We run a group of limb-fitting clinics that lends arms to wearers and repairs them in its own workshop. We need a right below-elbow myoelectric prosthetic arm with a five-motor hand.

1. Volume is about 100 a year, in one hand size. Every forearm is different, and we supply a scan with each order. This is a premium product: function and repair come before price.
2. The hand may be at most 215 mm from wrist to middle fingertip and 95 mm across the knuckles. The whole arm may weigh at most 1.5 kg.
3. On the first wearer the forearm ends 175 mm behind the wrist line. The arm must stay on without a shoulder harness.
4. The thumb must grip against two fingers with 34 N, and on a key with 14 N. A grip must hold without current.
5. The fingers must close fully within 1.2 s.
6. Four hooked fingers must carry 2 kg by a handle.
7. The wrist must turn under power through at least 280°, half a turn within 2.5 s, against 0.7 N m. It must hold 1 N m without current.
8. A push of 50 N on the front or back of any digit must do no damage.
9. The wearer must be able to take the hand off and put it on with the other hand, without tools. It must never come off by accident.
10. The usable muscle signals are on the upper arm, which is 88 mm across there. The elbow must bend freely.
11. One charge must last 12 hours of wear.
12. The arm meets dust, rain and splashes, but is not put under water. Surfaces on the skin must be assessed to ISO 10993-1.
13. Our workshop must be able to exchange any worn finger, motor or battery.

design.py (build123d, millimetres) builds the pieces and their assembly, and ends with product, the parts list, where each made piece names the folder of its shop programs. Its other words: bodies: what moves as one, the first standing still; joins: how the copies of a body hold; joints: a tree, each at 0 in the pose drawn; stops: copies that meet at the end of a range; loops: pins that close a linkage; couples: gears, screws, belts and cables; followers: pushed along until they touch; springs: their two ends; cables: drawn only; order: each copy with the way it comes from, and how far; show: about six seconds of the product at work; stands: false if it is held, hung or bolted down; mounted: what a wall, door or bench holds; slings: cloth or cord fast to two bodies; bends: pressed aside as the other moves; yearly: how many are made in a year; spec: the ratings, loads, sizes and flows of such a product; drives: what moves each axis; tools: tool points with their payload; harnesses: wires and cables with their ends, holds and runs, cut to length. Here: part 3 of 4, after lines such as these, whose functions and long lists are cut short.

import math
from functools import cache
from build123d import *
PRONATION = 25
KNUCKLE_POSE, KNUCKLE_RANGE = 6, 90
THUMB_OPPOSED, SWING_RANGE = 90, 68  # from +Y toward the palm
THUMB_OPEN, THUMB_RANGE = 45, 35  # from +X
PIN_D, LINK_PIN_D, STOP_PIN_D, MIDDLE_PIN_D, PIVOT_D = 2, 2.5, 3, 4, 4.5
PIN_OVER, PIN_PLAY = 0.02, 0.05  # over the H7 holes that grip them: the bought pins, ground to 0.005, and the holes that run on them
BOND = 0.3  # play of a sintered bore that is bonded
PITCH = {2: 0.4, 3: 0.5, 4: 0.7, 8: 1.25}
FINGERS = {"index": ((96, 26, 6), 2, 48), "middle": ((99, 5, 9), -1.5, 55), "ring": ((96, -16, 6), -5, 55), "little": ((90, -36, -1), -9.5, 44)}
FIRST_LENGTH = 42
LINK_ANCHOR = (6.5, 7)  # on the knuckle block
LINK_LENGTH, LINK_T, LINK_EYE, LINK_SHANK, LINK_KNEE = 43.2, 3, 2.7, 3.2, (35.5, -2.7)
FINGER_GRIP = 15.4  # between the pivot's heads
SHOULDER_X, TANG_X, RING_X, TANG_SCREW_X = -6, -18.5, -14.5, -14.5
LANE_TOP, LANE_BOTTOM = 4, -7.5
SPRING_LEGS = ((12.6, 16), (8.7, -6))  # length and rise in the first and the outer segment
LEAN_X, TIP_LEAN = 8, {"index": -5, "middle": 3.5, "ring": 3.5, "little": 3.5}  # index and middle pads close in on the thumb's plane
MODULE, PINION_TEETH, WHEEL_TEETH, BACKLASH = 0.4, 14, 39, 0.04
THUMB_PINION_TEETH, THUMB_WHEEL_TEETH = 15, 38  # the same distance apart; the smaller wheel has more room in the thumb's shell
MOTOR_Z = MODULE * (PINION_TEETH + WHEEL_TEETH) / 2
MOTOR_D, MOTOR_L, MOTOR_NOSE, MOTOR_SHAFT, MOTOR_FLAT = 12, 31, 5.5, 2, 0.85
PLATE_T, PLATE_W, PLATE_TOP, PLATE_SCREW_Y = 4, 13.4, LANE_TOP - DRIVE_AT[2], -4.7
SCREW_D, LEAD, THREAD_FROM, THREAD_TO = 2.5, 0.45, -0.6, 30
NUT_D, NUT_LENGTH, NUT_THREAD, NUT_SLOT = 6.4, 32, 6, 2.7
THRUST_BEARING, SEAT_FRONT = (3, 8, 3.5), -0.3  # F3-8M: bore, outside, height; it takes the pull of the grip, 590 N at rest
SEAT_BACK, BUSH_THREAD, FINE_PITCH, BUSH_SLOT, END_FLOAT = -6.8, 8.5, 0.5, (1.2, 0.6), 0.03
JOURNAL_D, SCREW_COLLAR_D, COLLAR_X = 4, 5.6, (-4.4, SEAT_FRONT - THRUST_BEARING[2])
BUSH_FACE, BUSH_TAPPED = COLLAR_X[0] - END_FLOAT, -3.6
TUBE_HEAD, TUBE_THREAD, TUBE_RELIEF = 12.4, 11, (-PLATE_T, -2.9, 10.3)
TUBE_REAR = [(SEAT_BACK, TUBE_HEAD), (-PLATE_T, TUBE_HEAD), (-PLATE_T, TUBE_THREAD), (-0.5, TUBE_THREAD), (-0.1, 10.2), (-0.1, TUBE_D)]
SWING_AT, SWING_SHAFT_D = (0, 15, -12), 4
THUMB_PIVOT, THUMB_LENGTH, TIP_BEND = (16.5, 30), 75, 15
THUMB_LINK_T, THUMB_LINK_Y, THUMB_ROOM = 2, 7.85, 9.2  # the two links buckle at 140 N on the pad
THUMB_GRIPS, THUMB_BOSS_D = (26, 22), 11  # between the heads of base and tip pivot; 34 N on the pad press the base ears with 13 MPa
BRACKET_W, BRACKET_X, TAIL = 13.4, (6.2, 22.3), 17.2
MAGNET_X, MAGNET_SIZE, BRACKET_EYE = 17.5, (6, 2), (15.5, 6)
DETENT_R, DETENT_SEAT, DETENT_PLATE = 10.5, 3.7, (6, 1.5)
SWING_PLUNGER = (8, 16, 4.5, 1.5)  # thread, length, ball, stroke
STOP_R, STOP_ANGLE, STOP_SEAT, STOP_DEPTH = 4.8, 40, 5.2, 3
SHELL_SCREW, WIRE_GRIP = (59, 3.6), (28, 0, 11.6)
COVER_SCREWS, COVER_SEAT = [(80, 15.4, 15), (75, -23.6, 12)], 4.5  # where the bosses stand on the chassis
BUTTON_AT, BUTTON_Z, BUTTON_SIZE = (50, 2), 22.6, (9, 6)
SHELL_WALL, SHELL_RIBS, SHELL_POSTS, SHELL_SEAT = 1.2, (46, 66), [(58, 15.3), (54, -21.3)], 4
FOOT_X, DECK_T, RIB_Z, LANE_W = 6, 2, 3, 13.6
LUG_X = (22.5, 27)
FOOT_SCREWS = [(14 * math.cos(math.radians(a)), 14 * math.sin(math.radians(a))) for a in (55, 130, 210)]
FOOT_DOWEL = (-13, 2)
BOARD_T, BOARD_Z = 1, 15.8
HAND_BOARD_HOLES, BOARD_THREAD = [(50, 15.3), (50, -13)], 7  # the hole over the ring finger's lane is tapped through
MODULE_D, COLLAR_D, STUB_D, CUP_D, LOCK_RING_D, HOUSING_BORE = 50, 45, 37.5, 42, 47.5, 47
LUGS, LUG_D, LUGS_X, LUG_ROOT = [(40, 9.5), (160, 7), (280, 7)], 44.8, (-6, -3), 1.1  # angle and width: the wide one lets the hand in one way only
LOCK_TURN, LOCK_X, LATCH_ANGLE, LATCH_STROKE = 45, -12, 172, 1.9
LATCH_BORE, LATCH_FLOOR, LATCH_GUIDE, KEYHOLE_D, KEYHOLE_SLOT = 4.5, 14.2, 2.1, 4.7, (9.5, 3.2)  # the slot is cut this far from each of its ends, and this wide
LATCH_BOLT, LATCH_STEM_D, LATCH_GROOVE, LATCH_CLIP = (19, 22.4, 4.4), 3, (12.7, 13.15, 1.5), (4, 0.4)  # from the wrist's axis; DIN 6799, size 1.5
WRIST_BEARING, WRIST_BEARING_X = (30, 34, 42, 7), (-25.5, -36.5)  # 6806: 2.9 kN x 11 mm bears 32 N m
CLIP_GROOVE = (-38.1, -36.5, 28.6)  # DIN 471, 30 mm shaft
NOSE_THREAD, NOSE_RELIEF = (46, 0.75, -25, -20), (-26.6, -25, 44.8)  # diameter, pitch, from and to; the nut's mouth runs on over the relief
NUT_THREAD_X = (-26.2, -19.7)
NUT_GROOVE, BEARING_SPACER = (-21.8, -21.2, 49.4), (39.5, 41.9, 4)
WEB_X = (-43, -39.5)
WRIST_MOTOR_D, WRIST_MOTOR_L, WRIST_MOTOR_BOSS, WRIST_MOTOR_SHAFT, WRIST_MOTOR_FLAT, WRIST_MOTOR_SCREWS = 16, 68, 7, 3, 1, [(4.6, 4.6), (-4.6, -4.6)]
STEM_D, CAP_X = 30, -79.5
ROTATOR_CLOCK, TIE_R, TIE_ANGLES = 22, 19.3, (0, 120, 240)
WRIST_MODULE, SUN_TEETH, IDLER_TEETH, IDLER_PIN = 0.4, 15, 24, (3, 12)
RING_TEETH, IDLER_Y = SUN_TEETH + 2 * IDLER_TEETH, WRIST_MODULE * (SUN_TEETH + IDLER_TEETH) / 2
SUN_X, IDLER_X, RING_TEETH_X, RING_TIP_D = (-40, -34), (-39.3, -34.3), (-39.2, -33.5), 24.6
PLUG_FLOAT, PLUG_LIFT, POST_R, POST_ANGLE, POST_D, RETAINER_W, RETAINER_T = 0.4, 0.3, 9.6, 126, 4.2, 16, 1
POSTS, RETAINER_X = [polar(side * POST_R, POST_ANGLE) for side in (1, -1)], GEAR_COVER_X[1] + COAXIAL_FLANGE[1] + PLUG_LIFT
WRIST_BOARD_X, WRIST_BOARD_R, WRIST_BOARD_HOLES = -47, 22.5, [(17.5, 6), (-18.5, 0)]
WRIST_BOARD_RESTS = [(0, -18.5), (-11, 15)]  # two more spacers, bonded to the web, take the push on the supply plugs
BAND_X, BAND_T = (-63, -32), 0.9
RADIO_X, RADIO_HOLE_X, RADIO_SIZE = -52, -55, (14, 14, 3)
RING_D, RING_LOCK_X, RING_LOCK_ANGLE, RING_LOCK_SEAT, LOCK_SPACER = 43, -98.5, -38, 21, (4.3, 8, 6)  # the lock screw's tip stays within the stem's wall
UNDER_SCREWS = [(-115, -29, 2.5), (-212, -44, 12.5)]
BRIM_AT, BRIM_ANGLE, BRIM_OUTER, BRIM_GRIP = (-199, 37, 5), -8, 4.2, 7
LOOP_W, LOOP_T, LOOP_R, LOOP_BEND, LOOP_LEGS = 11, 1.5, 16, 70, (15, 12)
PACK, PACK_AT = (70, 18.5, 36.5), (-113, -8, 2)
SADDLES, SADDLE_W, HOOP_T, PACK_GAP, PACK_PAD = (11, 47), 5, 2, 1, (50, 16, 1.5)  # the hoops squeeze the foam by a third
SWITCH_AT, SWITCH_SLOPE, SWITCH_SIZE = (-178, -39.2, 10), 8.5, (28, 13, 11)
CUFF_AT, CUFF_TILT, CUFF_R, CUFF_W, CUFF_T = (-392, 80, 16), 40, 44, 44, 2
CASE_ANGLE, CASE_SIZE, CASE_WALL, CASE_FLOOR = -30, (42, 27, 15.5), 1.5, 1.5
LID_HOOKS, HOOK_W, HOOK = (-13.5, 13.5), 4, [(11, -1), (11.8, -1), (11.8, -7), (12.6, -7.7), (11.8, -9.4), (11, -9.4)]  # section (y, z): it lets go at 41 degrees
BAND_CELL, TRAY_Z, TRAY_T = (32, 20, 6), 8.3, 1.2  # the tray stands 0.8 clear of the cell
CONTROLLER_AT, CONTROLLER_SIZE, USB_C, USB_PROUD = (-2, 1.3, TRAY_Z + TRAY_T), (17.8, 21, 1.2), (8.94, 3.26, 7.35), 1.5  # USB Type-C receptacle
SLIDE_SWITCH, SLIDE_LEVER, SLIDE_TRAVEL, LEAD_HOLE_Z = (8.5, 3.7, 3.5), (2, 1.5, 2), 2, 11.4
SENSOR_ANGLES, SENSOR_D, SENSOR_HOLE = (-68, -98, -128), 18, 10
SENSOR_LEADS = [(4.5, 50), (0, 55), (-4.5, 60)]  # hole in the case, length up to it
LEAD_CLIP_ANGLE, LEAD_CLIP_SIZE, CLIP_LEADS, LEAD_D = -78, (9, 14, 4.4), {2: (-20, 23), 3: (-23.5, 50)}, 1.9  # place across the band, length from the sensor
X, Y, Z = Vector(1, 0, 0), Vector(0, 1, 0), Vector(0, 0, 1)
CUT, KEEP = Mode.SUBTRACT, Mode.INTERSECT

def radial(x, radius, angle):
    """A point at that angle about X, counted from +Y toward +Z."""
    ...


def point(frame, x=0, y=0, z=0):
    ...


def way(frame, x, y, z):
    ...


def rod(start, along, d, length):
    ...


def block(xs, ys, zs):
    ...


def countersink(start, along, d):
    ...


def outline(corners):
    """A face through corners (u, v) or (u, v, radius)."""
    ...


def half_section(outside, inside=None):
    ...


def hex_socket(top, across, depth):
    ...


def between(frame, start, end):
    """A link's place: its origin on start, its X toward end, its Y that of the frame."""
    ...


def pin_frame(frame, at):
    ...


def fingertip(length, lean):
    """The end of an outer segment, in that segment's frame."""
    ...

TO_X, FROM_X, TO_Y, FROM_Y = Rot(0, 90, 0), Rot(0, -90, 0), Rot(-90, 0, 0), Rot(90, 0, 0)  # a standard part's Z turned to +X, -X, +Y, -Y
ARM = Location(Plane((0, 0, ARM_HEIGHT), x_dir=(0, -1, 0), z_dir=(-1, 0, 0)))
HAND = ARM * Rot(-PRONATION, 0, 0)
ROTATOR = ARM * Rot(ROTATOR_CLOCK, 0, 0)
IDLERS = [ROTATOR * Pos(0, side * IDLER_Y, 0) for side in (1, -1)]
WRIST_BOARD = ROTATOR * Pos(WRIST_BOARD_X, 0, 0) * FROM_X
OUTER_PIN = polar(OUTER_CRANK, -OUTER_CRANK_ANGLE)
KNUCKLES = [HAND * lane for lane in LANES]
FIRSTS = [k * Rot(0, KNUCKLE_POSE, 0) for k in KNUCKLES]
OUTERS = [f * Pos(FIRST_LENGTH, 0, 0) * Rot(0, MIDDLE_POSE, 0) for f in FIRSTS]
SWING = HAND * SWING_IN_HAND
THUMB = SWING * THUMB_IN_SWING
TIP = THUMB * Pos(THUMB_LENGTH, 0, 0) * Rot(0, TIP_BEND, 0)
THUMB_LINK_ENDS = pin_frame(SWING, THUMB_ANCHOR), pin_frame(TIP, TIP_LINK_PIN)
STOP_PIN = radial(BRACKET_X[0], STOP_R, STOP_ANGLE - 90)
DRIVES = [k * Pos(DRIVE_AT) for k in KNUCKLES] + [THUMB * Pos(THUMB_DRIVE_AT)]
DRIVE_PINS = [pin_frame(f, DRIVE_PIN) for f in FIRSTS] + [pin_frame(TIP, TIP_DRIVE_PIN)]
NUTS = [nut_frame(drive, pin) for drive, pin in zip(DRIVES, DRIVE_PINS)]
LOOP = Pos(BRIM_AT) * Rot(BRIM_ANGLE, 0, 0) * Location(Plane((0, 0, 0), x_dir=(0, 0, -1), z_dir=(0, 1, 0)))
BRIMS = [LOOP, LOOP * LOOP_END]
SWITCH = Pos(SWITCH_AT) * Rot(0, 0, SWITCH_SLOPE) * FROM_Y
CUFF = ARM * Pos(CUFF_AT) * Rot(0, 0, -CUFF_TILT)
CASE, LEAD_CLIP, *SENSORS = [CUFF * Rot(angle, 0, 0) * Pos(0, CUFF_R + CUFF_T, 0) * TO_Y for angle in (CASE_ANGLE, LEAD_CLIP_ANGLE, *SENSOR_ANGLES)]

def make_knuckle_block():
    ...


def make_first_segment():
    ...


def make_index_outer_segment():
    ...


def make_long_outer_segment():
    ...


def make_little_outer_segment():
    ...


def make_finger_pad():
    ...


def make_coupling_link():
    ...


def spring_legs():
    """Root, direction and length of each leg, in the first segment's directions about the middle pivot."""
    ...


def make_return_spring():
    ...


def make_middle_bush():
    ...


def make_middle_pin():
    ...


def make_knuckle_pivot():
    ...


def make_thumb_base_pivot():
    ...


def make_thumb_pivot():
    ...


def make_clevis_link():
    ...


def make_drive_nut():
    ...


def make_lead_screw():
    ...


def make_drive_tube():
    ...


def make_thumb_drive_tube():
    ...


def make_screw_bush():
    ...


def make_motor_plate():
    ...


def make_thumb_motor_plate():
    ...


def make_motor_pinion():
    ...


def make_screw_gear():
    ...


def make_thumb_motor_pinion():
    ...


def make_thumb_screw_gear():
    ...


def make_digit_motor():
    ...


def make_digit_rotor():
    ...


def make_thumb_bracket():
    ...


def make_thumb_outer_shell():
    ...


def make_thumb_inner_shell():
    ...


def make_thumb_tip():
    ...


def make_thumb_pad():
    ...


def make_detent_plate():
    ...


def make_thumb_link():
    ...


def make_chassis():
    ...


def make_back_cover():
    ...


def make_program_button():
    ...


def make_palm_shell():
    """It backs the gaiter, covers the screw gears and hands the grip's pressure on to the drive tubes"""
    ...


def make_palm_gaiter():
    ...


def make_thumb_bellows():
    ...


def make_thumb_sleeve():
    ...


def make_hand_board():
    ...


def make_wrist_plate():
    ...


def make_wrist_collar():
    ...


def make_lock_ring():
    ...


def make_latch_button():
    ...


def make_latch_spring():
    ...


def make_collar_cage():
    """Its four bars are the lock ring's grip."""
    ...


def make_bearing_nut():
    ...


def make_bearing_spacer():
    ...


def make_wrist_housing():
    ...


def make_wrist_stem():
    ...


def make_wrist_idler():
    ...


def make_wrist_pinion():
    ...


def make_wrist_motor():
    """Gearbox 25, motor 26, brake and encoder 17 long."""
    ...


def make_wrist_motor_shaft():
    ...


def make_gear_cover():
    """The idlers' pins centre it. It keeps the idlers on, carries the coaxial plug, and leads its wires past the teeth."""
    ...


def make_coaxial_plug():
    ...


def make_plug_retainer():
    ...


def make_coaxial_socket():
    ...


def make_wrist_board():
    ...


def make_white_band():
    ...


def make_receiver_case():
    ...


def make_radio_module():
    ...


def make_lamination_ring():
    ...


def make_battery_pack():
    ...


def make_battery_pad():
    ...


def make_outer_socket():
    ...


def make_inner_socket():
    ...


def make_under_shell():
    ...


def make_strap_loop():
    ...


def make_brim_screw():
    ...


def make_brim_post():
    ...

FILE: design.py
def make_switch_module():
    length, width, depth = SWITCH_SIZE
    with BuildPart() as module:
        with BuildSketch():
            RectangleRounded(length + 4, width + 4, 2)
        extrude(amount=1.5)
        add([block((-length / 2, length / 2), (-width / 2, width / 2), (-depth, 0)), block((3, 9), (-3, 3), (1.5, 4))])
        add(rod((-7, 0, 1.5), -Z, 3.8, 9), mode=CUT)  # 3.5 x 1.35 charging socket
    return module.part


# ---------------------------------------------------------------- sensor band

def make_arm_band():
    with BuildPart() as band:
        revolve(half_section([(x, 2 * (CUFF_R + CUFF_T)) for x in (-CUFF_W / 2, CUFF_W / 2)], [(x, 2 * CUFF_R) for x in (-CUFF_W / 2, CUFF_W / 2)]), Axis.X)
        add([rod(radial(0, CUFF_R - 2, a), radial(0, 1, a), SENSOR_HOLE, 6) for a in SENSOR_ANGLES], mode=CUT)
    return band.part


def on_band():
    """The band's outside, under what stands on it."""
    return rod((-30, 0, -CUFF_R - CUFF_T), X, 2 * (CUFF_R + CUFF_T), 60)


def make_muscle_sensor():
    with BuildPart() as sensor:
        add(rod((0, 0, -2), Z, SENSOR_D, 7.5))
        fillet(sensor.edges().sort_by(Axis.Z)[-1], 1)
        add([rod((0, 0, 5), Z, SENSOR_D - 6, 1), on_band()], mode=CUT)
        add(rod((0, 0, 1), -Z, SENSOR_HOLE - 0.6, CUFF_T + 1.6))
    return sensor.part


def make_lead_clip():
    places, (length, width, height) = [x for x, _ in CLIP_LEADS.values()], LEAD_CLIP_SIZE
    with BuildPart() as clip:
        with BuildSketch(Plane.XZ):
            with Locations((sum(places) / 2, height / 2 - 1)):
                RectangleRounded(length, height + 2, 1)
            with Locations(*[(x, height / 2) for x in places]):
                Circle(LEAD_D / 2, mode=CUT)
        extrude(amount=width / 2, both=True)
        add(on_band(), mode=CUT)
    return clip.part


def usb_shell(gap=0):
    width, height, depth = USB_C
    with BuildPart() as shell:
        with BuildSketch(Plane.XZ.offset(-CONTROLLER_SIZE[1] / 2 - USB_PROUD - abs(gap))):
            with Locations((0, CONTROLLER_SIZE[2] + height / 2)):
                SlotOverall(width + 2 * gap, height + 2 * gap)
        extrude(amount=depth)
    return shell.part


def make_band_controller():
    with BuildPart() as controller:
        with BuildSketch():
            RectangleRounded(*CONTROLLER_SIZE[:2], 1.9)
        extrude(amount=CONTROLLER_SIZE[2])
        add([usb_shell(), block((-6, 6), (-7.5, 3), (1, 2.8))])
        add(usb_shell(-0.3), mode=CUT)
    return controller.part


def make_transmitter_case():
    length, width, height = CASE_SIZE
    with BuildPart() as case:
        with BuildSketch(Plane.XY.offset(-3)):
            RectangleRounded(length, width, 2)
        extrude(amount=height + 3)
        add(on_band(), mode=CUT)
        with BuildSketch(Plane.XY.offset(CASE_FLOOR)):
            RectangleRounded(length - 2 * CASE_WALL, width - 2 * CASE_WALL, 0.8)
        extrude(amount=height, mode=CUT)
        with Locations((CASE_WALL + 0.5 - length / 2, 0, 0), (length / 2 - CASE_WALL - 0.5, 0, 0)):  # ledges for the tray
            Box(2, width - 2, TRAY_Z, align=(Align.CENTER, Align.CENTER, Align.MIN))
        add([rod((-length / 2, y, LEAD_HOLE_Z), X, 2.6, 3) for y, _ in SENSOR_LEADS], mode=CUT)
        with Locations((length / 2, 0, TRAY_Z + TRAY_T + SLIDE_SWITCH[1] / 2)):
            Box(4, SLIDE_LEVER[0] + SLIDE_TRAVEL + 1, SLIDE_LEVER[1] + 1, mode=CUT)
            Box(1.2, 11, 5, mode=CUT)
        add(block((-6, 6), (-width / 2, 0), (height - 1, height)), mode=CUT)  # nail notch under the lid
        add(Pos(CONTROLLER_AT) * usb_shell(0.3), mode=CUT)
        add([block((x - HOOK_W / 2 - 0.3, x + HOOK_W / 2 + 0.3), (-12.7, 12.7), (height + HOOK[4][1] - 0.2, height + HOOK[2][1] - 0.15)) for x in LID_HOOKS], mode=CUT)
    return case.part


def make_transmitter_lid():
    length, width, height = CASE_SIZE
    with BuildPart() as lid:
        with BuildSketch():
            RectangleRounded(length, width, 2)
        extrude(amount=CASE_WALL)
        chamfer(lid.edges().group_by(Axis.Z)[-1], 0.6)
        with BuildSketch():
            RectangleRounded(length - 2 * CASE_WALL - 0.4, width - 2 * CASE_WALL - 0.4, 0.8)
        extrude(amount=-1)
        for x in LID_HOOKS:
            with BuildSketch(Plane.YZ.offset(x)):
                add([outline([(side * y, z) for y, z in HOOK]) for side in (1, -1)])
            extrude(amount=HOOK_W / 2, both=True)
        x, y, z = CONTROLLER_AT
        add(block((x - 7, x + 7), (CASE_WALL + 0.2 - width / 2, y - CONTROLLER_SIZE[1] / 2 - 0.1), (z + 0.2 - height, 0)))  # takes the push of the charging plug
    return lid.part


def make_controller_tray():
    length, width = (side - 2 * CASE_WALL - BOND for side in CASE_SIZE[:2])
    with BuildPart() as tray:
        with BuildSketch():
            RectangleRounded(length, width, 0.8)
            with Locations(*[(at, side * width / 2) for at in LID_HOOKS for side in (1, -1)]):
                Rectangle(HOOK_W + 1, 3.6, mode=CUT)
            with Locations((LID_HOOKS[1], -width / 2)):  # the cell's leads
                Rectangle(HOOK_W + 1, 13, mode=CUT)
        extrude(amount=TRAY_T)
        with Locations(*[(length / 2 - 2, side * (SLIDE_SWITCH[0] / 2 + 0.9), TRAY_T + 1) for side in (1, -1)]):  # cheeks for the switch
            Box(4, 1.5, 2)
    return tray.part

def make_band_switch_body():
    length, width, height = SLIDE_SWITCH
    with BuildPart() as body:
        with Locations((0, 0, height)):
            Box(length - 0.4, width - 0.4, height, align=(Align.CENTER, Align.CENTER, Align.MAX))
            Box(length, width, height - 0.8, align=(Align.CENTER, Align.CENTER, Align.MAX))
            Box(SLIDE_LEVER[0] + SLIDE_TRAVEL + 0.2, SLIDE_LEVER[1] + 0.2, 2, mode=CUT)
        with Locations(*[(x, 0, -1.2) for x in (-2.5, 0, 2.5)]):
            Box(0.6, 0.4, 4)
    return body.part


def make_band_switch_lever():
    length, width, height = SLIDE_LEVER
    with BuildPart() as lever:
        with Locations((-SLIDE_TRAVEL / 2, 0, SLIDE_SWITCH[2] - 0.95)):
            Box(length, width, height + 0.95, align=(Align.CENTER, Align.CENTER, Align.MIN))
    return lever.part


def make_band_cell():
    with BuildPart() as cell:
        Box(*BAND_CELL, align=(Align.CENTER, Align.CENTER, Align.MIN))
        fillet(cell.edges().filter_by(Axis.X), 1)
    return cell.part


# ---------------------------------------------------------------- standard parts

def make_dowel(d, length):
    with BuildPart() as dowel:
        Cylinder((d + PIN_OVER) / 2, length, align=(Align.CENTER, Align.CENTER, Align.MIN))
        chamfer(dowel.edges().filter_by(GeomType.CIRCLE), d / 10)
    return dowel.part


def make_cap_screw(d, length):
    head, key = {2: (3.8, 1.5), 3: (5.5, 2.5), 4: (7, 3)}[d]
    with BuildPart() as screw:
        add([rod((0, 0, 0), Z, head, d), rod((0, 0, 0), -Z, d, length)])
        chamfer(screw.edges().sort_by(Axis.Z)[-1], d / 10)
        add(hex_socket(d, key, 0.55 * d), mode=CUT)
    return screw.part


def make_button_screw(length):
    with BuildPart() as screw:
        with BuildSketch(Plane.XZ):
            with BuildLine():
                Polyline((1.2, 1.65), (0, 1.65), (0, -length), (1.5, -length), (1.5, 0), (2.85, 0), (2.85, 0.25))
                ThreePointArc((2.85, 0.25), (2.15, 1.1), (1.2, 1.65))
            make_face()
        revolve(axis=Axis.Z)
        add(hex_socket(1.65, 2, 1.1), mode=CUT)
    return screw.part


def make_plate_screw():
    with BuildPart() as screw:
        add([countersink((0, 0, 0), -Z, 4.48), rod((0, 0, 0), -Z, 2, 6)])
        add(hex_socket(0, 1.3, 0.9), mode=CUT)
    return screw.part


def make_tapping_screw(d, length):
    with BuildPart() as screw:
        with BuildSketch(Plane.XZ):
            add(outline([(0, -length), (0.1 * d, -length), (d / 2, 0.8 * d - length), (d / 2, 0), (0.95 * d, 0), (0.95 * d, 0.48 * d), (0.62 * d, 0.83 * d), (0, 0.83 * d)]))
        revolve(axis=Axis.Z)
        with Locations((0, 0, 0.83 * d)):
            Box(d, 0.22 * d, 0.9 * d, mode=CUT)
            Box(0.22 * d, d, 0.9 * d, mode=CUT)
    return screw.part


def make_ring(bore, outside, width):
    with BuildPart() as ring:
        with BuildSketch():
            Circle(outside / 2)
            Circle(bore / 2, mode=CUT)
        extrude(amount=width)
    return ring.part


def make_bearing(bore, middle, outside, width):
    return make_ring(bore, middle, width), make_ring(middle + 0.5, outside, width)


def make_circlip():
    inner, lug = CLIP_GROOVE[2] / 2, 5
    with BuildPart() as clip:
        with BuildSketch():
            with Locations((0, 0.7)):
                Circle(inner + 2.8)
            with Locations((-4.1, -0.6 * inner), (4.1, -0.6 * inner)):
                Rectangle(4, inner + lug, align=(Align.CENTER, Align.MAX))
            Circle(inner + lug, mode=KEEP)
            Circle(inner, mode=CUT)
            Rectangle(4.2, inner + 2 * lug, align=(Align.CENTER, Align.MAX), mode=CUT)
            with Locations((-4.1, -16.8), (4.1, -16.8)):
                Circle(1, mode=CUT)
        extrude(amount=1.5)
    return clip.part


def make_latch_clip():
    (outside, thickness), bore = LATCH_CLIP, LATCH_GROOVE[2]
    with BuildPart() as clip:
        add(make_ring(bore, outside, thickness))
        add(block((0, outside), (-0.42 * bore, 0.42 * bore), (0, thickness)), mode=CUT)
    return clip.part


def make_thrust_bearing_shaft_washer():
    """With its caged balls."""
    bore, outside, height = THRUST_BEARING
    with BuildPart() as washer:
        add([make_ring(bore, outside - 0.2, 1), make_ring(bore + 0.8, outside - 0.8, height - 1)])
    return washer.part


def make_thrust_bearing_housing_washer():
    bore, outside, _ = THRUST_BEARING
    return make_ring(bore + 0.2, outside, 1)


def make_magnet():
    with BuildPart() as magnet:
        add(rod((0, 0, 0), Z, *MAGNET_SIZE))
        chamfer(magnet.edges().filter_by(GeomType.CIRCLE), 0.15)
    return magnet.part


def make_ball_plunger_body(d, length, ball, stroke):
    lip = 0.06 * ball
    mouth = 2 * math.sqrt((ball / 2) ** 2 - (ball / 2 - stroke - lip) ** 2) + 0.04
    with BuildPart() as body:
        add(rod((0, 0, 0), -Z, d, length))
        chamfer(body.edges().filter_by(GeomType.CIRCLE), 0.08 * d)
        add([rod((0, 0, 0), -Z, mouth, lip), rod((0, 0, -lip), -Z, ball + 0.1, 0.6 * length)], mode=CUT)
        add(block((-d, d), (-0.075 * d, 0.075 * d), (-length, 0.18 * d - length)), mode=CUT)
    return body.part


def make_ball_plunger_ball(d):
    with BuildPart() as ball:
        Sphere(d / 2)
    return ball.part


# ---------------------------------------------------------------- assembly

def across(frame, at, length):
    """The place of a pin that lies across a side view, evenly to both sides."""
    return frame * Pos(at[0], -length / 2, at[1]) * TO_Y


def flat_link(frame, start, end, y, thickness):
    return between(frame, start.position, end.position) * Pos(0, y + thickness / 2, 0) * FROM_Y


PLUNGER = SWING * Pos(BRACKET_X[0], 0, -DETENT_R) * FROM_X
DETENT_BALL = SWING * Pos(FOOT_X + math.sqrt(SWING_PLUNGER[2] ** 2 - DETENT_SEAT ** 2) / 2, 0, -DETENT_R)
LATCH = HAND * Rot(LATCH_ANGLE, 0, 0) * Pos(LOCK_X, 0, 0) * TO_Y
RING_LOCK = ARM * Rot(RING_LOCK_ANGLE, 0, 0) * Pos(RING_LOCK_X, RING_LOCK_SEAT, 0) * TO_Y
RECEIVER = ARM * Pos(RADIO_X, MODULE_D / 2 + BAND_T, 0) * TO_Y
TRANSMITTER = CASE * Pos(CONTROLLER_AT)
BAND_SWITCH = CASE * Location(Plane.YZ.offset(CASE_SIZE[0] / 2 - CASE_WALL - SLIDE_SWITCH[2])) * Pos(0, TRAY_Z + TRAY_T + SLIDE_SWITCH[1] / 2, 0)

if __name__ == "__main__":
    knuckle_block, first_segment, long_outer_segment, finger_pad = make_knuckle_block(), make_first_segment(), make_long_outer_segment(), make_finger_pad()
    coupling_link, return_spring, knuckle_pivot, clevis_link = make_coupling_link(), make_return_spring(), make_knuckle_pivot(), make_clevis_link()
    motor_plate, drive_tube, lead_screw, drive_nut = make_motor_plate(), make_drive_tube(), make_lead_screw(), make_drive_nut()
    screw_gear, motor_pinion, digit_motor, digit_rotor = make_screw_gear(), make_motor_pinion(), make_digit_motor(), make_digit_rotor()
    shaft_washer, housing_washer, screw_bush, middle_bush = make_thrust_bearing_shaft_washer(), make_thrust_bearing_housing_washer(), make_screw_bush(), make_middle_bush()
    wrist_inner, wrist_outer = make_bearing(*WRIST_BEARING)
    wrist_idler, idler_pin, cover_screw = make_wrist_idler(), make_dowel(*IDLER_PIN), make_cap_screw(2, 16)
    thumb_link, muscle_sensor = make_thumb_link(), make_muscle_sensor()
    short_pin, anchor_pin, thumb_pin = make_dowel(PIN_D, 6), make_dowel(PIN_D, 10), make_dowel(PIN_D, 18)
    link_pin, drive_pin, middle_pin = make_dowel(LINK_PIN_D, 10), make_dowel(LINK_PIN_D, 14), make_middle_pin()
    button_screw, plate_screw, shell_screw = make_button_screw(6), make_plate_screw(), make_tapping_screw(2.9, 9.5)
    small_screw, long_screw, foot_screw, tie_screw = make_cap_screw(2, 5), make_cap_screw(2, 8), make_cap_screw(3, 10), make_cap_screw(3, 40)
    brim_screw, brim_post, spacer, battery_pad = make_brim_screw(), make_brim_post(), make_ring(2.2, 4, WEB_X[0] - WRIST_BOARD_X), make_battery_pad()
    assembly = Compound(children=[
        ARM * make_outer_socket(),  # Outer socket-1
        ARM * make_inner_socket(),  # Inner socket-1
        ARM * make_under_shell(),  # Under shell-1
        *[ARM * Pos(x, y - 1.6, z) * FROM_Y * shell_screw for x, y, z in UNDER_SCREWS],  # Under shell screw
        ARM * LOOP * make_strap_loop(),  # Strap loop-1
        *[ARM * brim * Pos(0, 0, -BRIM_GRIP) * brim_screw for brim in BRIMS],  # Brim screw
        *[ARM * brim * Pos(0, 0, LOOP_T) * brim_post for brim in BRIMS],  # Brim post
        ARM * make_lamination_ring(),  # Lamination ring-1
        RING_LOCK * make_ring(*LOCK_SPACER),  # Lock screw spacer-1
        RING_LOCK * Pos(0, 0, LOCK_SPACER[2]) * make_cap_screw(4, 16),  # Wrist lock screw-1
        ARM * Pos(PACK_AT) * make_battery_pack(),  # Battery pack-1
        *[ARM * Pos(PACK_AT) * Pos(-(sum(SADDLES) + SADDLE_W) / 2, 0, 0) * turn * Pos(0, 0, PACK[1] / 2) * battery_pad for turn in (FROM_Y, TO_Y)],  # Battery pad
        ARM * SWITCH * make_switch_module(),  # Power switch module-1
        ROTATOR * make_wrist_stem(),  # Wrist stem-1
        ROTATOR * make_wrist_housing(),  # Wrist housing-1
        ROTATOR * make_bearing_nut(),  # Bearing nut-1
        ARM * Pos(WRIST_BEARING_X[0] - BEARING_SPACER[2], 0, 0) * make_bearing_spacer(),  # Bearing spacer-1
        *[ROTATOR * Pos(radial(CAP_X, TIE_R, a)) * FROM_X * tie_screw for a in TIE_ANGLES],  # Tie screw
        *[ARM * Pos(x, 0, 0) * TO_X * wrist_inner for x in WRIST_BEARING_X],  # Wrist bearing inner ring
        *[ARM * Pos(x, 0, 0) * TO_X * wrist_outer for x in WRIST_BEARING_X],  # Wrist bearing outer ring
        ROTATOR * make_wrist_motor(),  # Wrist motor-1
        ROTATOR * make_wrist_motor_shaft(),  # Wrist motor shaft-1
        *[ROTATOR * Pos(WEB_X[1], *at) * TO_X * plate_screw for at in WRIST_MOTOR_SCREWS],  # Wrist motor screw
        ROTATOR * make_wrist_pinion(),  # Wrist pinion-1
        *[at * Rot(turn, 0, 0) * wrist_idler for at, turn in zip(IDLERS, (180 / IDLER_TEETH, 0))],  # Wrist idler
        *[at * Pos(WEB_X[0], 0, 0) * TO_X * idler_pin for at in IDLERS],  # Idler pin
        ROTATOR * make_gear_cover(),  # Gear cover-1
        HAND * Pos(CLIP_GROOVE[1], 0, 0) * FROM_X * make_circlip(),  # Spindle circlip-1
        ROTATOR * make_coaxial_plug(),  # Coaxial plug-1
        ROTATOR * Location(Plane.YZ.offset(RETAINER_X)) * Rot(0, 0, POST_ANGLE) * make_plug_retainer(),  # Plug retainer-1
        *[ROTATOR * Pos(RETAINER_X + RETAINER_T, *at) * TO_X * cover_screw for at in POSTS],  # Gear cover screw
        HAND * make_coaxial_socket(),  # Coaxial socket-1
        WRIST_BOARD * make_wrist_board(),  # Wrist board-1
        *[WRIST_BOARD * Pos(u, v, WRIST_BOARD_X - WEB_X[0]) * spacer for u, v in WRIST_BOARD_HOLES + WRIST_BOARD_RESTS],  # Board spacer
        *[WRIST_BOARD * Pos(u, v, BOARD_T) * long_screw for u, v in WRIST_BOARD_HOLES],  # Wrist board screw
        ARM * make_white_band(),  # White band-1
        RECEIVER * make_receiver_case(),  # Receiver case-1
        RECEIVER * Pos(0, 0, 1) * make_radio_module(),  # Radio module-1
        HAND * make_wrist_collar(),  # Wrist collar-1
        HAND * make_collar_cage(),  # Collar cage-1
        HAND * make_lock_ring(),  # Lock ring-1
        LATCH * FROM_X * make_latch_button(),  # Latch button-1
        LATCH * Pos(0, 0, LATCH_FLOOR) * make_latch_spring(),  # Latch spring-1
        LATCH * Pos(0, 0, LATCH_GROOVE[1] - LATCH_CLIP[1] - 0.02) * Rot(0, 0, 180) * make_latch_clip(),  # Latch clip-1
        HAND * make_wrist_plate(),  # Wrist plate-1
        HAND * make_chassis(),  # Chassis-1
        *[HAND * Pos(0, y, z) * FROM_X * foot_screw for y, z in FOOT_SCREWS],  # Foot screw
        HAND * Pos(FOOT_X - 3, *FOOT_DOWEL) * TO_X * short_pin,  # Foot dowel-1
        HAND * Pos(0, 0, BOARD_Z) * make_hand_board(),  # Hand board-1
        *[HAND * Pos(x, y, BOARD_Z + BOARD_T) * small_screw for x, y in HAND_BOARD_HOLES],  # Hand board screw
        HAND * make_back_cover(),  # Back cover-1
        *[HAND * Pos(x, y, z + COVER_SEAT) * long_screw for x, y, z in COVER_SCREWS],  # Cover screw
        HAND * Pos(*BUTTON_AT, BUTTON_Z) * make_program_button(),  # Program button-1
        HAND * make_palm_shell(),  # Palm shell-1
        *[HAND * Pos(x, y, RIB_Z - SHELL_SEAT) * Rot(180, 0, 0) * long_screw for x, y in SHELL_POSTS],  # Palm shell screw
        HAND * make_palm_gaiter(),  # Palm gaiter-1
        *[k * knuckle_block for k in KNUCKLES],  # Knuckle block
        *[k * Pos(TANG_SCREW_X, 0, LANE_TOP + DECK_T) * button_screw for k in KNUCKLES],  # Knuckle screw
        *[k * Pos(0, -FINGER_GRIP / 2, 0) * Rot(0, 0, 90) * knuckle_pivot for k in KNUCKLES],  # Knuckle pivot
        *[k * Pos(0, FINGER_GRIP / 2, 0) * TO_Y * button_screw for k in KNUCKLES],  # Pivot screw
        *[across(k, LINK_ANCHOR, 10) * anchor_pin for k in KNUCKLES],  # Anchor pin
        *[f * first_segment for f in FIRSTS],  # First finger segment
        *[o * Rot(0, 0, 90) * middle_pin for o in OUTERS],  # Middle pin
        *[f * Pos(FIRST_LENGTH, 0, 0) * return_spring for f in FIRSTS],  # Return spring
        *[o * Rot(0, 0, 90) * middle_bush for o in OUTERS],  # Middle bush
        OUTERS[0] * make_index_outer_segment(),  # Index outer finger segment-1
        *[o * long_outer_segment for o in OUTERS[1:3]],  # Long outer finger segment
        OUTERS[3] * make_little_outer_segment(),  # Little outer finger segment-1
        *[o * fingertip(FINGERS[name][2], TIP_LEAN[name]) * finger_pad for o, name in zip(OUTERS, FINGERS)],  # Finger pad
        *[across(o, OUTER_PIN, 10) * link_pin for o in OUTERS],  # Link pin
        *[flat_link(k, pin_frame(k, LINK_ANCHOR), pin_frame(o, OUTER_PIN), 0, LINK_T) * coupling_link for k, o in zip(KNUCKLES, OUTERS)],  # Coupling link
        *[d * motor_plate for d in DRIVES[:4]],  # Motor plate
        DRIVES[4] * make_thumb_motor_plate(),  # Thumb motor plate-1
        *[d * Pos(-PLATE_T / 2, PLATE_SCREW_Y, PLATE_TOP + DECK_T) * plate_screw for d in DRIVES[:4]],  # Plate screw
        *[d * drive_tube for d in DRIVES[:4]],  # Drive tube
        DRIVES[4] * make_thumb_drive_tube(),  # Thumb drive tube-1
        *[d * screw_bush for d in DRIVES],  # Screw bush
        *[d * lead_screw for d in DRIVES],  # Lead screw
        *[d * Pos(COLLAR_X[1], 0, 0) * TO_X * shaft_washer for d in DRIVES],  # Thrust bearing shaft washer
        *[d * Pos(SEAT_FRONT, 0, 0) * FROM_X * housing_washer for d in DRIVES],  # Thrust bearing housing washer
        *[d * Rot(90 + 180 / WHEEL_TEETH, 0, 0) * screw_gear for d in DRIVES[:4]],  # Screw gear
        DRIVES[4] * Rot(90, 0, 0) * make_thumb_screw_gear(),  # Thumb screw gear-1
        *[d * Pos(0, 0, MOTOR_Z) * digit_motor for d in DRIVES],  # Digit motor
        *[d * Pos(0, 0, MOTOR_Z) * Rot(90, 0, 0) * digit_rotor for d in DRIVES],  # Digit rotor
        *[d * Pos(0, 0, MOTOR_Z) * Rot(90, 0, 0) * motor_pinion for d in DRIVES[:4]],  # Motor pinion
        DRIVES[4] * Pos(0, 0, MOTOR_Z) * Rot(90, 0, 0) * make_thumb_motor_pinion(),  # Thumb motor pinion-1
        *[n * drive_nut for n in NUTS],  # Drive nut
        *[between(n, n.position, p.position) * clevis_link for n, p in zip(NUTS, DRIVE_PINS)],  # Clevis link
        *[across(n, (0, 0), 6) * short_pin for n in NUTS],  # Nut pin
        *[across(p, (0, 0), 14) * drive_pin for p in DRIVE_PINS],  # Drive pin
        SWING * make_thumb_bracket(),  # Thumb bracket-1
        SWING * Pos(LUG_X[1] - 24, 0, 0) * TO_X * make_dowel(SWING_SHAFT_D, 24),  # Swing shaft-1
        SWING * Pos(STOP_PIN + X * STOP_SEAT) * FROM_X * make_dowel(STOP_PIN_D, 8),  # Swing stop pin-1
        PLUNGER * make_ball_plunger_body(*SWING_PLUNGER),  # Ball plunger body-1
        DETENT_BALL * make_ball_plunger_ball(SWING_PLUNGER[2]),  # Ball plunger ball-1
        HAND * Location(Plane.YZ.offset(FOOT_X - DETENT_PLATE[1])) * make_detent_plate(),  # Detent plate-1
        SWING * Pos(MAGNET_X, 0, -TAIL) * make_magnet(),  # Swing magnet-1
        THUMB * make_thumb_outer_shell(),  # Thumb outer shell-1
        THUMB * make_thumb_inner_shell(),  # Thumb inner shell-1
        THUMB * Pos(SHELL_SCREW[0], 3, SHELL_SCREW[1]) * TO_Y * make_tapping_screw(2.2, 9.5),  # Thumb shell screw-1
        THUMB * Pos(0, THUMB_GRIPS[0] / 2, 0) * Rot(0, 0, -90) * make_thumb_base_pivot(),  # Thumb base pivot-1
        TIP * Pos(0, THUMB_GRIPS[1] / 2, 0) * Rot(0, 0, -90) * make_thumb_pivot(),  # Thumb pivot-1
        *[p * Pos(0, -grip / 2, 0) * FROM_Y * button_screw for p, grip in zip((THUMB, TIP), THUMB_GRIPS)],  # Pivot screw
        *[flat_link(THUMB, *THUMB_LINK_ENDS, y, THUMB_LINK_T) * thumb_link for y in (-THUMB_LINK_Y, THUMB_LINK_Y)],  # Thumb link
        *[across(end, (0, 0), 18) * thumb_pin for end in THUMB_LINK_ENDS],  # Thumb link pin
        TIP * make_thumb_tip(),  # Thumb tip-1
        TIP * make_thumb_pad(),  # Thumb pad-1
        THUMB * make_thumb_sleeve(),  # Thumb sleeve-1
        SWING * make_thumb_bellows(),  # Thumb bellows-1
        CUFF * make_arm_band(),  # Arm band-1
        *[place * muscle_sensor for place in SENSORS],  # Muscle sensor
        LEAD_CLIP * make_lead_clip(),  # Lead clip-1
        CASE * make_transmitter_case(),  # Transmitter case-1
        CASE * Pos(0, 0, CASE_SIZE[2]) * make_transmitter_lid(),  # Transmitter lid-1
        CASE * Pos(0, 0, CASE_FLOOR) * make_band_cell(),  # Band cell-1
        CASE * Pos(0, 0, TRAY_Z) * make_controller_tray(),  # Controller tray-1
        TRANSMITTER * make_band_controller(),  # Band controller-1
        BAND_SWITCH * make_band_switch_body(),  # Band switch body-1
        BAND_SWITCH * make_band_switch_lever(),  # Band switch lever-1
    ])


# ---------------------------------------------------------------- product

ALUMINIUM, STAINLESS, SHEET, GEAR_STEEL, BRASS, NYLON, RUBBER = "aluminium 6061-T6", "stainless steel 303", "stainless steel 304", "stainless steel 420", "brass C360", "PA12", "rubber EPDM"
SPRING_STEEL, BRONZE = "stainless spring steel 301", "phosphor bronze"
BLACK, ANODISED, SOFT_BLACK, BLUE = "#2c2f33 plastic", "#222428 anodised aluminium", "#262626 rubber", "#1f2f6e plastic"
DIGITS = [*FINGERS, "thumb"]
OUTER_COPIES = ["Index outer finger segment-1", "Long outer finger segment-1", "Long outer finger segment-2", "Little outer finger segment-1"]
DIGIT_MOTOR = "coreless DC motor 12 x 31 with encoder and suppression capacitor, 7.4 V, 8800 rpm, 4.5 mN m at 0.55 A, stall 15 mN m"
ROTATOR_MOTOR = "planetary gear motor 16 x 68 with encoder, suppression capacitor and spring-applied brake of 2 mN m, 7.4 V, 0.4 A, 150:1, 58 rpm, 0.3 N m, peak 0.65 N m"
COAXIAL = "coaxial slip ring wrist connector, 6 ways, 4 A a way, notched flange"
PLUNGER_NAME = "ball plunger M8 x 16, slot, steel, heavy spring, 36 to 60 N"
WRIST_BEARING_NAME, THRUST_BEARING_NAME = "ball bearing 6806-2RS, 30 x 42 x 7", "thrust ball bearing F3-8M, 3 x 8 x 3.5"
BAND_SWITCH_NAME = "slide switch SPDT, 8.5 x 3.7, 2 mm travel, lever 2"


def thread(start, along, d, length, pitch=None, male=False):
    return {"male": male, "d": d, "pitch": pitch or PITCH[d], "from": Vector(start), "to": Vector(start) + along * length}


def copies(name, count):
    return [f"{name}-{k + 1}" for k in range(count)]


def each(n, *names):
    return [f"{name}-{n}" for name in names]


def put(names, frame=None, side=None, travel=30):
    step = {"put": [names] if isinstance(names, str) else names}
    return step | {"from": way(frame, *side), "travel": travel} if frame else step


def hinge(name, on, moves, frame, axis=Y, **more):
    return {"name": name, "type": "hinge", "on": on, "moves": moves, "at": frame.position, "axis": way(frame, *axis), **more}


def slide(name, on, moves, frame, axis=X, **more):
    return hinge(name, on, moves, frame, axis, **more) | {"type": "slide"}


def loop(first, second, frame):
    return {"between": [first, second], "at": frame.position, "axis": way(frame, *Y)}


made = {
    "Outer socket": (NYLON, "#3b3c3f paint"), "Inner socket": (NYLON, "#2a2c2f paint"), "Under shell": (NYLON, "#232425 paint"), "Strap loop": ("leather", "#1d1c1c leather"),
    "Lamination ring": (ALUMINIUM, "aluminium"), "Wrist stem": (ALUMINIUM, ANODISED), "Wrist housing": (ALUMINIUM, ANODISED), "Bearing nut": (ALUMINIUM, ANODISED),
    "Bearing spacer": (ALUMINIUM, "aluminium"), "Gear cover": (NYLON, "white plastic"), "Lock ring": (ALUMINIUM, ANODISED), "Detent plate": (GEAR_STEEL, "stainless steel"), "Palm shell": (NYLON, BLACK),
    "Wrist pinion": (GEAR_STEEL, "stainless steel"), "Wrist idler": (GEAR_STEEL, "stainless steel"), "Wrist board": ("FR4", "green plastic"), "White band": (NYLON, "white plastic"),
    "Receiver case": (NYLON, "#2b2a80 plastic"), "Wrist collar": (ALUMINIUM, ANODISED), "Collar cage": (NYLON, "white plastic"), "Wrist plate": (ALUMINIUM, "aluminium"),
    "Chassis": (ALUMINIUM, ANODISED), "Hand board": ("FR4", "green plastic"), "Back cover": (NYLON, "#33373c paint"), "Program button": (RUBBER, SOFT_BLACK), "Palm gaiter": (RUBBER, SOFT_BLACK),
    "Knuckle block": (ALUMINIUM, ANODISED), "Knuckle pivot": (STAINLESS, "stainless steel"), "First finger segment": (ALUMINIUM, ANODISED), "Return spring": (SPRING_STEEL, "stainless steel"),
    "Index outer finger segment": (NYLON, BLACK), "Long outer finger segment": (NYLON, BLACK), "Little outer finger segment": (NYLON, BLACK), "Finger pad": (RUBBER, SOFT_BLACK),
    "Middle pin": (STAINLESS, "stainless steel"), "Coupling link": (SPRING_STEEL, "stainless steel"), "Motor plate": (ALUMINIUM, "aluminium"), "Drive tube": (ALUMINIUM, ANODISED), "Lead screw": (STAINLESS, "stainless steel"),
    "Screw gear": (BRASS, "brass"), "Motor pinion": (STAINLESS, "stainless steel"), "Drive nut": (BRONZE, "nickel"), "Clevis link": (BRASS, "brass"), "Screw bush": (BRONZE, "bronze"),
    "Thumb drive tube": (ALUMINIUM, ANODISED), "Thumb motor plate": (ALUMINIUM, "aluminium"), "Thumb screw gear": (BRASS, "brass"), "Thumb motor pinion": (STAINLESS, "stainless steel"),
    "Latch button": (STAINLESS, "stainless steel"), "Latch spring": (SPRING_STEEL, "stainless steel"), "Plug retainer": (SHEET, "stainless steel"),
    "Thumb bracket": (ALUMINIUM, ANODISED), "Thumb outer shell": (NYLON, BLACK), "Thumb inner shell": (NYLON, BLACK), "Thumb pivot": (STAINLESS, "stainless steel"),
    "Thumb link": (SHEET, "stainless steel"), "Thumb tip": (NYLON, BLACK), "Thumb pad": (RUBBER, SOFT_BLACK), "Thumb sleeve": (RUBBER, SOFT_BLACK), "Thumb bellows": (RUBBER, SOFT_BLACK),
    "Thumb base pivot": (STAINLESS, "stainless steel"), "Middle bush": (BRONZE, "bronze"), "Controller tray": (NYLON, BLUE), "Lead clip": (NYLON, BLACK),
    "Battery pad": ("foam", "black foam"), "Arm band": ("fabric", "#14181f fabric"), "Transmitter case": (NYLON, BLUE), "Transmitter lid": (NYLON, BLUE)}
standard = {
    "Under shell screw": "TAPPING 2.9x9.5", "Thumb shell screw": "TAPPING 2.2x9.5", "Wrist lock screw": "ISO4762 M4x16", "Tie screw": "ISO4762 M3x40", "Foot screw": "ISO4762 M3x10",
    "Hand board screw": "ISO4762 M2x5", "Wrist board screw": "ISO4762 M2x8", "Cover screw": "ISO4762 M2x8", "Palm shell screw": "ISO4762 M2x8", "Plate screw": "ISO10642 M2x6",
    "Wrist motor screw": "ISO10642 M2x6", "Knuckle screw": "ISO7380 M3x6", "Pivot screw": "ISO7380 M3x6", "Swing magnet": "MAGNET 6x2", "Gear cover screw": "ISO4762 M2x16", "Latch clip": "DIN6799 1.5"}
dowels = {"Foot dowel": (2, 6), "Nut pin": (2, 6), "Anchor pin": (2, 10), "Link pin": (LINK_PIN_D, 10), "Drive pin": (LINK_PIN_D, 14), "Thumb link pin": (2, 18), "Swing stop pin": (3, 8),
          "Swing shaft": (4, 24), "Idler pin": IDLER_PIN}
pieces = {name: {"folder": name.lower().replace(" ", "_"), "material": material, "finish": finish} for name, (material, finish) in made.items()}
pieces |= {name: {"bought": size, "finish": "blackened steel" if name == "Cover screw" else "stainless steel"} for name, size in standard.items()}
pieces |= {name: {"bought": f"oversize straight pin {d + PIN_OVER} x {length}, steel, hardened and ground", "material": "hardened steel, 60 HRC", "finish": "ground steel", "grams": round(0.0062 * d * d * length, 2)}
           for name, (d, length) in dowels.items()}
pieces |= {
    "Digit motor": {"bought": DIGIT_MOTOR, "finish": "steel", "grams": 15, "threads": [thread((0, 0, 0), -X, MOTOR_NOSE, 3.5, 0.5, True)]},
    "Digit rotor": {"bought": DIGIT_MOTOR, "finish": "copper", "grams": 3},
    "Wrist motor": {"bought": ROTATOR_MOTOR, "finish": "steel", "grams": 62, "threads": [thread((WEB_X[0], *at), -X, 2, 3.5) for at in WRIST_MOTOR_SCREWS]},
    "Wrist motor shaft": {"bought": ROTATOR_MOTOR, "finish": "steel", "grams": 1},
    "Coaxial plug": {"bought": COAXIAL, "finish": "gold", "grams": 7},
    "Coaxial socket": {"bought": COAXIAL, "finish": "black plastic", "grams": 3},
    "Ball plunger body": {"bought": PLUNGER_NAME, "material": "mild steel", "finish": "blackened steel", "grams": 4.79, "threads": [thread((0, 0, 0), -Z, *SWING_PLUNGER[:2], male=True)]},
    "Ball plunger ball": {"bought": PLUNGER_NAME, "material": "hardened steel", "finish": "hardened steel", "grams": 0.372},
    **{f"{bearing} bearing {part}": {"bought": name, "material": "bearing steel", "finish": "ground steel", "grams": grams} for bearing, name, parts in (
        ("Wrist", WRIST_BEARING_NAME, {"inner ring": 11, "outer ring": 14}),
        ("Thrust", THRUST_BEARING_NAME, {"shaft washer": 0.6, "housing washer": 0.3})) for part, grams in parts.items()},
    "Lock screw spacer": {"bought": "aluminium round spacer M4 x 6, plain, outside 8", "material": "aluminium", "finish": "aluminium", "grams": 0.58},
    "Band switch body": {"bought": BAND_SWITCH_NAME, "material": "zinc steel", "finish": "zinc steel", "grams": 0.24},
    "Band switch lever": {"bought": BAND_SWITCH_NAME, "material": "pom", "finish": "black plastic", "grams": 0.04},
    "Spindle circlip": {"bought": "shaft circlip DIN 471 30 x 1.5, groove 28.6 x 1.6", "material": "spring steel", "finish": "blackened spring steel", "grams": 3.158, "flexible": True},
    "Board spacer": {"bought": "round spacer M2 x 4, bore 2.2, outside 4, nylon", "material": "PA6", "finish": "white plastic", "grams": 0.04},
    "Brim screw": {"bought": "binding screw M4 x 6, head 10, stainless", "finish": "stainless steel", "grams": 1.2, "threads": [thread((0, 0, 0), Z, 4, 6, male=True)]},
    "Brim post": {"bought": "binding post M4, 5 x 8, plain head 10.4, stainless", "finish": "stainless steel", "grams": 1.5, "threads": [thread((0, 0, -8), Z, 4, 7)]},
    "Battery pack": {"bought": "lithium-ion battery pack 7.4 V 2.2 Ah, 18.5 x 36.5 x 70, 8 A peak, with protection, fuse and thermistor", "finish": "blue plastic", "grams": 98},
    "Power switch module": {"bought": "prosthetic power switch and charging socket module, 8.4 V 8 A", "finish": "black plastic", "grams": 7},
    "Radio module": {"bought": "2.4 GHz serial radio module 14 x 14, 3.3 V 15 mA", "finish": "#3f9e55 plastic", "grams": 1.2},
    "Band controller": {"bought": "2.4 GHz controller module 21 x 17.8, 3.7 V 15 mA, with analogue inputs and USB-C charger", "finish": "black plastic", "grams": 2},
    "Muscle sensor": {"bought": "active myoelectric sensor, 18 mm, with amplifier, 3.3 V 1 mA", "finish": BLUE, "grams": 4.4},
    "Band cell": {"bought": "lithium polymer pouch cell 602030, 3.7 V, 300 mAh, leads, with protection", "finish": "aluminium", "grams": 6.5}}
pieces["Lead screw"]["threads"] = [thread((THREAD_FROM, 0, 0), X, SCREW_D, THREAD_TO - THREAD_FROM, LEAD, True)]
pieces["Drive nut"]["threads"] = [thread((-NUT_LENGTH, 0, 0), X, SCREW_D, NUT_THREAD, LEAD)]

for name, d, pitch, (start, end), male in (
        ("Wrist housing", *NOSE_THREAD[:2], NOSE_THREAD[2:], True), ("Bearing nut", *NOSE_THREAD[:2], NUT_THREAD_X, False), ("Screw bush", BUSH_THREAD, FINE_PITCH, (SEAT_BACK, BUSH_FACE), True),
        *((tube, BUSH_THREAD, FINE_PITCH, (SEAT_BACK, BUSH_TAPPED), False) for tube in ("Drive tube", "Thumb drive tube")),
        *((tube, TUBE_THREAD, FINE_PITCH, (TUBE_RELIEF[1], TUBE_REAR[-1][0]), True) for tube in ("Drive tube", "Thumb drive tube")),
        *((plate, TUBE_THREAD, FINE_PITCH, (-PLATE_T, 0), False) for plate in ("Motor plate", "Thumb motor plate"))):
    pieces[name].setdefault("threads", []).append(thread((start, 0, 0), X, d, end - start, pitch, male))
pieces["Return spring"]["flexible"] = True

bodies = {
    "forearm": ["Outer socket-1"],
    "coupling": each(1, "Wrist collar", "Spindle circlip", "Latch spring") + copies("Wrist bearing inner ring", 2),
    "lock ring": each(1, "Lock ring", "Collar cage"),
    "latch": each(1, "Latch button", "Latch clip"),
    "palm": each(1, "Wrist plate", "Coaxial socket", "Detent plate", "Chassis", "Foot dowel", "Hand board", "Back cover", "Program button", "Palm shell", "Palm gaiter", "Thumb bellows", "Swing shaft")
    + [c for name, count in (("Foot screw", 3), ("Hand board screw", 2), ("Cover screw", 2), ("Palm shell screw", 2)) for c in copies(name, count)],
    "wrist rotor": each(1, "Wrist motor shaft", "Wrist pinion"),
    "idler 1": ["Wrist idler-1"],
    "idler 2": ["Wrist idler-2"],
    "band switch": ["Band switch lever-1"],
    "thumb bracket": each(1, "Thumb bracket", "Swing stop pin", "Ball plunger body", "Swing magnet", "Thumb link pin"),
    "detent ball": ["Ball plunger ball-1"],
    "thumb body": each(1, "Thumb outer shell", "Thumb inner shell", "Thumb shell screw", "Thumb base pivot", "Thumb pivot", "Thumb sleeve") + ["Pivot screw-5", "Pivot screw-6"],
    "thumb tip": ["Thumb tip-1", "Thumb pad-1"],
    "thumb links": copies("Thumb link", 2) + ["Thumb link pin-2"]}
joints = [
    hinge("wrist", "forearm", "coupling", ARM * Pos(WRIST_BEARING_X[0], 0, 0), X, range=[PRONATION - 160, PRONATION + 160]),
    hinge("wrist rotor", "forearm", "wrist rotor", ROTATOR * Pos(WEB_X[0], 0, 0), X),
    *[hinge(f"idler {n}", "forearm", f"idler {n}", at * Pos(sum(IDLER_X) / 2, 0, 0), X) for n, at in enumerate(IDLERS, 1)],
    hinge("lock ring", "coupling", "lock ring", ARM * Pos(LOCK_X, 0, 0), X, range=[0, LOCK_TURN], after={"latch": LATCH_STROKE}, holds_by=["Latch button-1", "Lock ring-1"]),
    slide("latch", "coupling", "latch", LATCH * Pos(0, 0, LATCH_BOLT[0]), -Z, range=[0, LATCH_STROKE]),
    slide("hand release", "coupling", "palm", HAND * Pos(LUGS_X[1], 0, 0), range=[0, 15], comes_out=True, after={"latch": LATCH_STROKE, "lock ring": LOCK_TURN}, holds_by=["Lock ring-1", "Wrist plate-1"]),
    slide("band switch", "forearm", "band switch", BAND_SWITCH * Pos(0, 0, SLIDE_SWITCH[2] / 2), range=[0, SLIDE_TRAVEL], holds_by=each(1, "Band switch body", "Band switch lever")),
    hinge("thumb swing", "palm", "thumb bracket", SWING * Pos(THUMB_PIVOT[0], 0, 0), X, range=[0, SWING_RANGE], holds_by=["Ball plunger ball-1", "Detent plate-1"]),
    slide("detent", "thumb bracket", "detent ball", DETENT_BALL, range=[0, 1.15]),
    hinge("thumb", "thumb bracket", "thumb body", THUMB, range=[0, THUMB_RANGE]),
    hinge("thumb tip", "thumb body", "thumb tip", TIP),
    hinge("thumb links", "thumb bracket", "thumb links", THUMB_LINK_ENDS[0])]
loops = [loop("thumb links", "thumb tip", THUMB_LINK_ENDS[1])]
couples = [{"follows": f"idler {n}", "drive": "wrist", "ratio": RING_TEETH / IDLER_TEETH, "between": [f"Wrist idler-{n}", "Wrist collar-1"]} for n in (1, 2)]
couples.append({"follows": "wrist rotor", "drive": "idler 1", "ratio": -IDLER_TEETH / SUN_TEETH, "between": ["Wrist pinion-1", "Wrist idler-1"]})
drives = [{"joint": "wrist", "by": ["Wrist motor-1", "Wrist motor shaft-1"], "rated": 0.83, "peak": 1.8, "speed": 82, "brake": True}]
joins = [[f"{a}-1", f"{b}-1", how] for a, b, how in (
    ("Lamination ring", "Outer socket", "glue"), ("Power switch module", "Outer socket", "glue"), ("White band", "Wrist housing", "glue"),
    ("Receiver case", "White band", "glue"), ("Radio module", "Receiver case", "glue"), ("Collar cage", "Lock ring", "glue"),
    ("Coaxial socket", "Wrist plate", "glue"), ("Wrist pinion", "Wrist motor shaft", "glue"), ("Detent plate", "Wrist plate", "glue"), ("Foot dowel", "Chassis", "press"),
    ("Swing shaft", "Chassis", "press"), ("Program button", "Back cover", "glue"), ("Palm gaiter", "Wrist plate", "press"), ("Swing stop pin", "Thumb bracket", "press"),
    ("Swing magnet", "Thumb bracket", "glue"), ("Thumb link pin", "Thumb bracket", "press"), ("Thumb pad", "Thumb tip", "glue"), ("Thumb bellows", "Palm gaiter", "glue"), ("Thumb bellows", "Thumb sleeve", "glue"),
    ("Thumb sleeve", "Thumb outer shell", "glue"),
    ("Transmitter case", "Arm band", "glue"), ("Lead clip", "Arm band", "glue"), ("Transmitter lid", "Transmitter case", "snap"), ("Band cell", "Transmitter case", "glue"), ("Controller tray", "Transmitter case", "glue"),
    ("Band controller", "Controller tray", "glue"), ("Band switch body", "Controller tray", "glue"))]
joins += [["Thumb link pin-2", link, "press"] for link in copies("Thumb link", 2)] + [[sensor, "Arm band-1", "glue"] for sensor in copies("Muscle sensor", 3)]
for n in (1, 2):
    joins += [[f"Wrist bearing inner ring-{n}", "Wrist collar-1", "press"], [f"Idler pin-{n}", "Wrist housing-1", "press"], [f"Battery pad-{n}", "Battery pack-1", "glue"],
              [f"Board spacer-{n + 2}", "Wrist housing-1", "glue"]]
# Lead screws, their bearings, the middle bushes, all gears, the detent and the latch are packed with PTFE grease
springs = [{"copy": "Latch spring-1", "from": ["coupling", point(LATCH, z=LATCH_FLOOR)], "to": ["latch", point(LATCH, z=LATCH_BOLT[0])]}]
stops = [{"joint": joint, "at": at, "between": pair} for joint, at, *pair in (
    *(("thumb swing", at, "Swing stop pin-1", "Wrist plate-1") for at in (0, SWING_RANGE)), ("thumb", 0, "Drive nut-5", "Thumb drive tube-1"),
    ("latch", 0, "Latch clip-1", "Wrist collar-1"), ("latch", LATCH_STROKE, "Latch button-1", "Wrist collar-1"), ("lock ring", LOCK_TURN, "Lock ring-1", "Latch button-1"),
    *((name, -KNUCKLE_POSE, *each(n, "First finger segment", "Knuckle block")) for n, name in enumerate(FINGERS, 1)))]
groups = []

for n, (name, knuckle, first, outer, outer_copy) in enumerate(zip(FINGERS, KNUCKLES, FIRSTS, OUTERS, OUTER_COPIES), 1):
    bodies["palm"] += each(n, "Knuckle block", "Knuckle screw", "Anchor pin", "Plate screw")
    bodies |= {f"{name} first": each(n, "First finger segment", "Knuckle pivot", "Pivot screw", "Middle pin", "Return spring"),
               f"{name} outer": [outer_copy, *each(n, "Finger pad", "Middle bush")], f"{name} link": each(n, "Coupling link", "Link pin")}
    joints += [hinge(name, "palm", f"{name} first", knuckle, range=[-KNUCKLE_POSE, KNUCKLE_RANGE - KNUCKLE_POSE]),
               hinge(f"{name} outer", f"{name} first", f"{name} outer", outer), hinge(f"{name} link", "palm", f"{name} link", pin_frame(knuckle, LINK_ANCHOR))]
    loops.append(loop(f"{name} link", f"{name} outer", pin_frame(outer, OUTER_PIN)))
    joins += [[*each(n, "Anchor pin", "Knuckle block"), "press"], [*each(n, "Middle pin", "First finger segment"), "press"], [*each(n, "Link pin", "Coupling link"), "press"],
              [f"Middle bush-{n}", outer_copy, "press"], [f"Finger pad-{n}", outer_copy, "glue"]]
    tips = [point(first * Pos(FIRST_LENGTH, 0, 0), *(root + along * length)) for root, along, length in spring_legs()]
    springs.append({"copy": f"Return spring-{n}", "from": [f"{name} first", tips[0]], "to": [f"{name} outer", tips[1]]})

# At 7.4 V, less bridge and leads, a motor stalls with 12.8 mN m. Through 39/14 and the bush (95%) and the greased, self-locking M2.5 screw (friction 0.10) it pulls 159 N, and 145 N through the thumb's 38/15:
# at least 2.03 N m at a knuckle and 1.65 at the thumb's base. Two fingers press 34 N on the parked thumb, and the thumb 16 N on a key
for n, (name, drive, nut, pin) in enumerate(zip(DIGITS, DRIVES, NUTS, DRIVE_PINS), 1):
    base, driven = ("thumb body", "thumb tip") if name == "thumb" else ("palm", f"{name} first")
    tube, plate, gear, pinion = each(1, "Thumb drive tube", "Thumb motor plate", "Thumb screw gear", "Thumb motor pinion") if name == "thumb" else each(n, "Drive tube", "Motor plate", "Screw gear", "Motor pinion")
    ratio = THUMB_WHEEL_TEETH / THUMB_PINION_TEETH if name == "thumb" else WHEEL_TEETH / PINION_TEETH
    bodies[base] += [tube, plate, *each(n, "Screw bush", "Thrust bearing housing washer", "Digit motor")]
    bodies |= {f"{name} nut": each(n, "Drive nut"), f"{name} clevis": each(n, "Clevis link", "Nut pin", "Drive pin"),
               f"{name} screw": [*each(n, "Lead screw", "Thrust bearing shaft washer"), gear], f"{name} rotor": [f"Digit rotor-{n}", pinion]}
    joints += [slide(f"{name} nut", base, f"{name} nut", nut),
               hinge(f"{name} clevis", f"{name} nut", f"{name} clevis", nut), hinge(f"{name} screw", base, f"{name} screw", drive, X),
               hinge(f"{name} rotor", base, f"{name} rotor", drive * Pos(0, 0, MOTOR_Z), X)]
    loops.append(loop(f"{name} clevis", driven, pin))  # in a finger, the pin lies at the end of its fold slot, where pull and spring keep it
    couples += [{"follows": f"{name} screw", "drive": f"{name} nut", "ratio": -360 / LEAD, "between": each(n, "Lead screw", "Drive nut")},
                {"follows": f"{name} rotor", "drive": f"{name} screw", "ratio": -ratio, "between": [pinion, gear]}]
    drives.append({"joint": name, "by": each(n, "Digit motor", "Digit rotor")} | ({"rated": 0.5, "peak": 1.65, "speed": 45} if name == "thumb" else {"rated": 0.61, "peak": 2.03, "speed": 82}))
    joins += [[*each(n, a, b), "press"] for a, b in (("Thrust bearing shaft washer", "Lead screw"), ("Nut pin", "Clevis link"), ("Drive pin", "Clevis link"))]
    joins += [[gear, f"Lead screw-{n}", "press"], [pinion, f"Digit rotor-{n}", "glue"]]  # the flat drives; retaining compound keeps it on
    joins.append([f"Screw bush-{n}", tube, "glue"])  # the thread carries the load; thread locker keeps the end float
    groups.append({"group": f"{name} spindle", "steps": [
        put(f"Lead screw-{n}"), put(each(n, "Thrust bearing shaft washer", "Thrust bearing housing washer"), drive, X, 40), put(f"Drive nut-{n}", drive, X)]})
    groups.append({"group": f"{name} drive", "steps": [
        put(tube), put(f"@{name} spindle", drive, -X, 70), put(f"Screw bush-{n}", drive, -X), put(plate, drive, X, 70),
        put(gear, drive, -X), put(each(n, "Digit motor", "Digit rotor"), drive, X), put(pinion, drive, -X)]})

for n, (name, knuckle, first, outer, outer_copy) in enumerate(zip(FINGERS, KNUCKLES, FIRSTS, OUTERS, OUTER_COPIES), 1):
    groups.append({"group": f"{name} tip", "steps": [put(outer_copy), put(f"Finger pad-{n}", outer, -Z), put(f"Return spring-{n}", outer * Rot(0, -SPRING_LEGS[1][1], 0), -X), put(f"Middle bush-{n}", outer, Y)]})
    groups.append({"group": f"{name} finger", "steps": [
        put(f"Knuckle block-{n}"), put(f"Coupling link-{n}", knuckle, X), put(f"Anchor pin-{n}", knuckle, Y), put(f"First finger segment-{n}", first, (1, 0, -0.32), 60),
        put(f"Knuckle pivot-{n}", knuckle, -Y), put(f"Pivot screw-{n}", knuckle, Y), put(f"@{name} tip", first, X), put(each(n, "Middle pin", "Link pin"), knuckle, Y),
        put(f"@{name} drive", knuckle, -X), put(f"Clevis link-{n}", knuckle, -Z), put(each(n, "Nut pin", "Drive pin"), knuckle, Y)]})
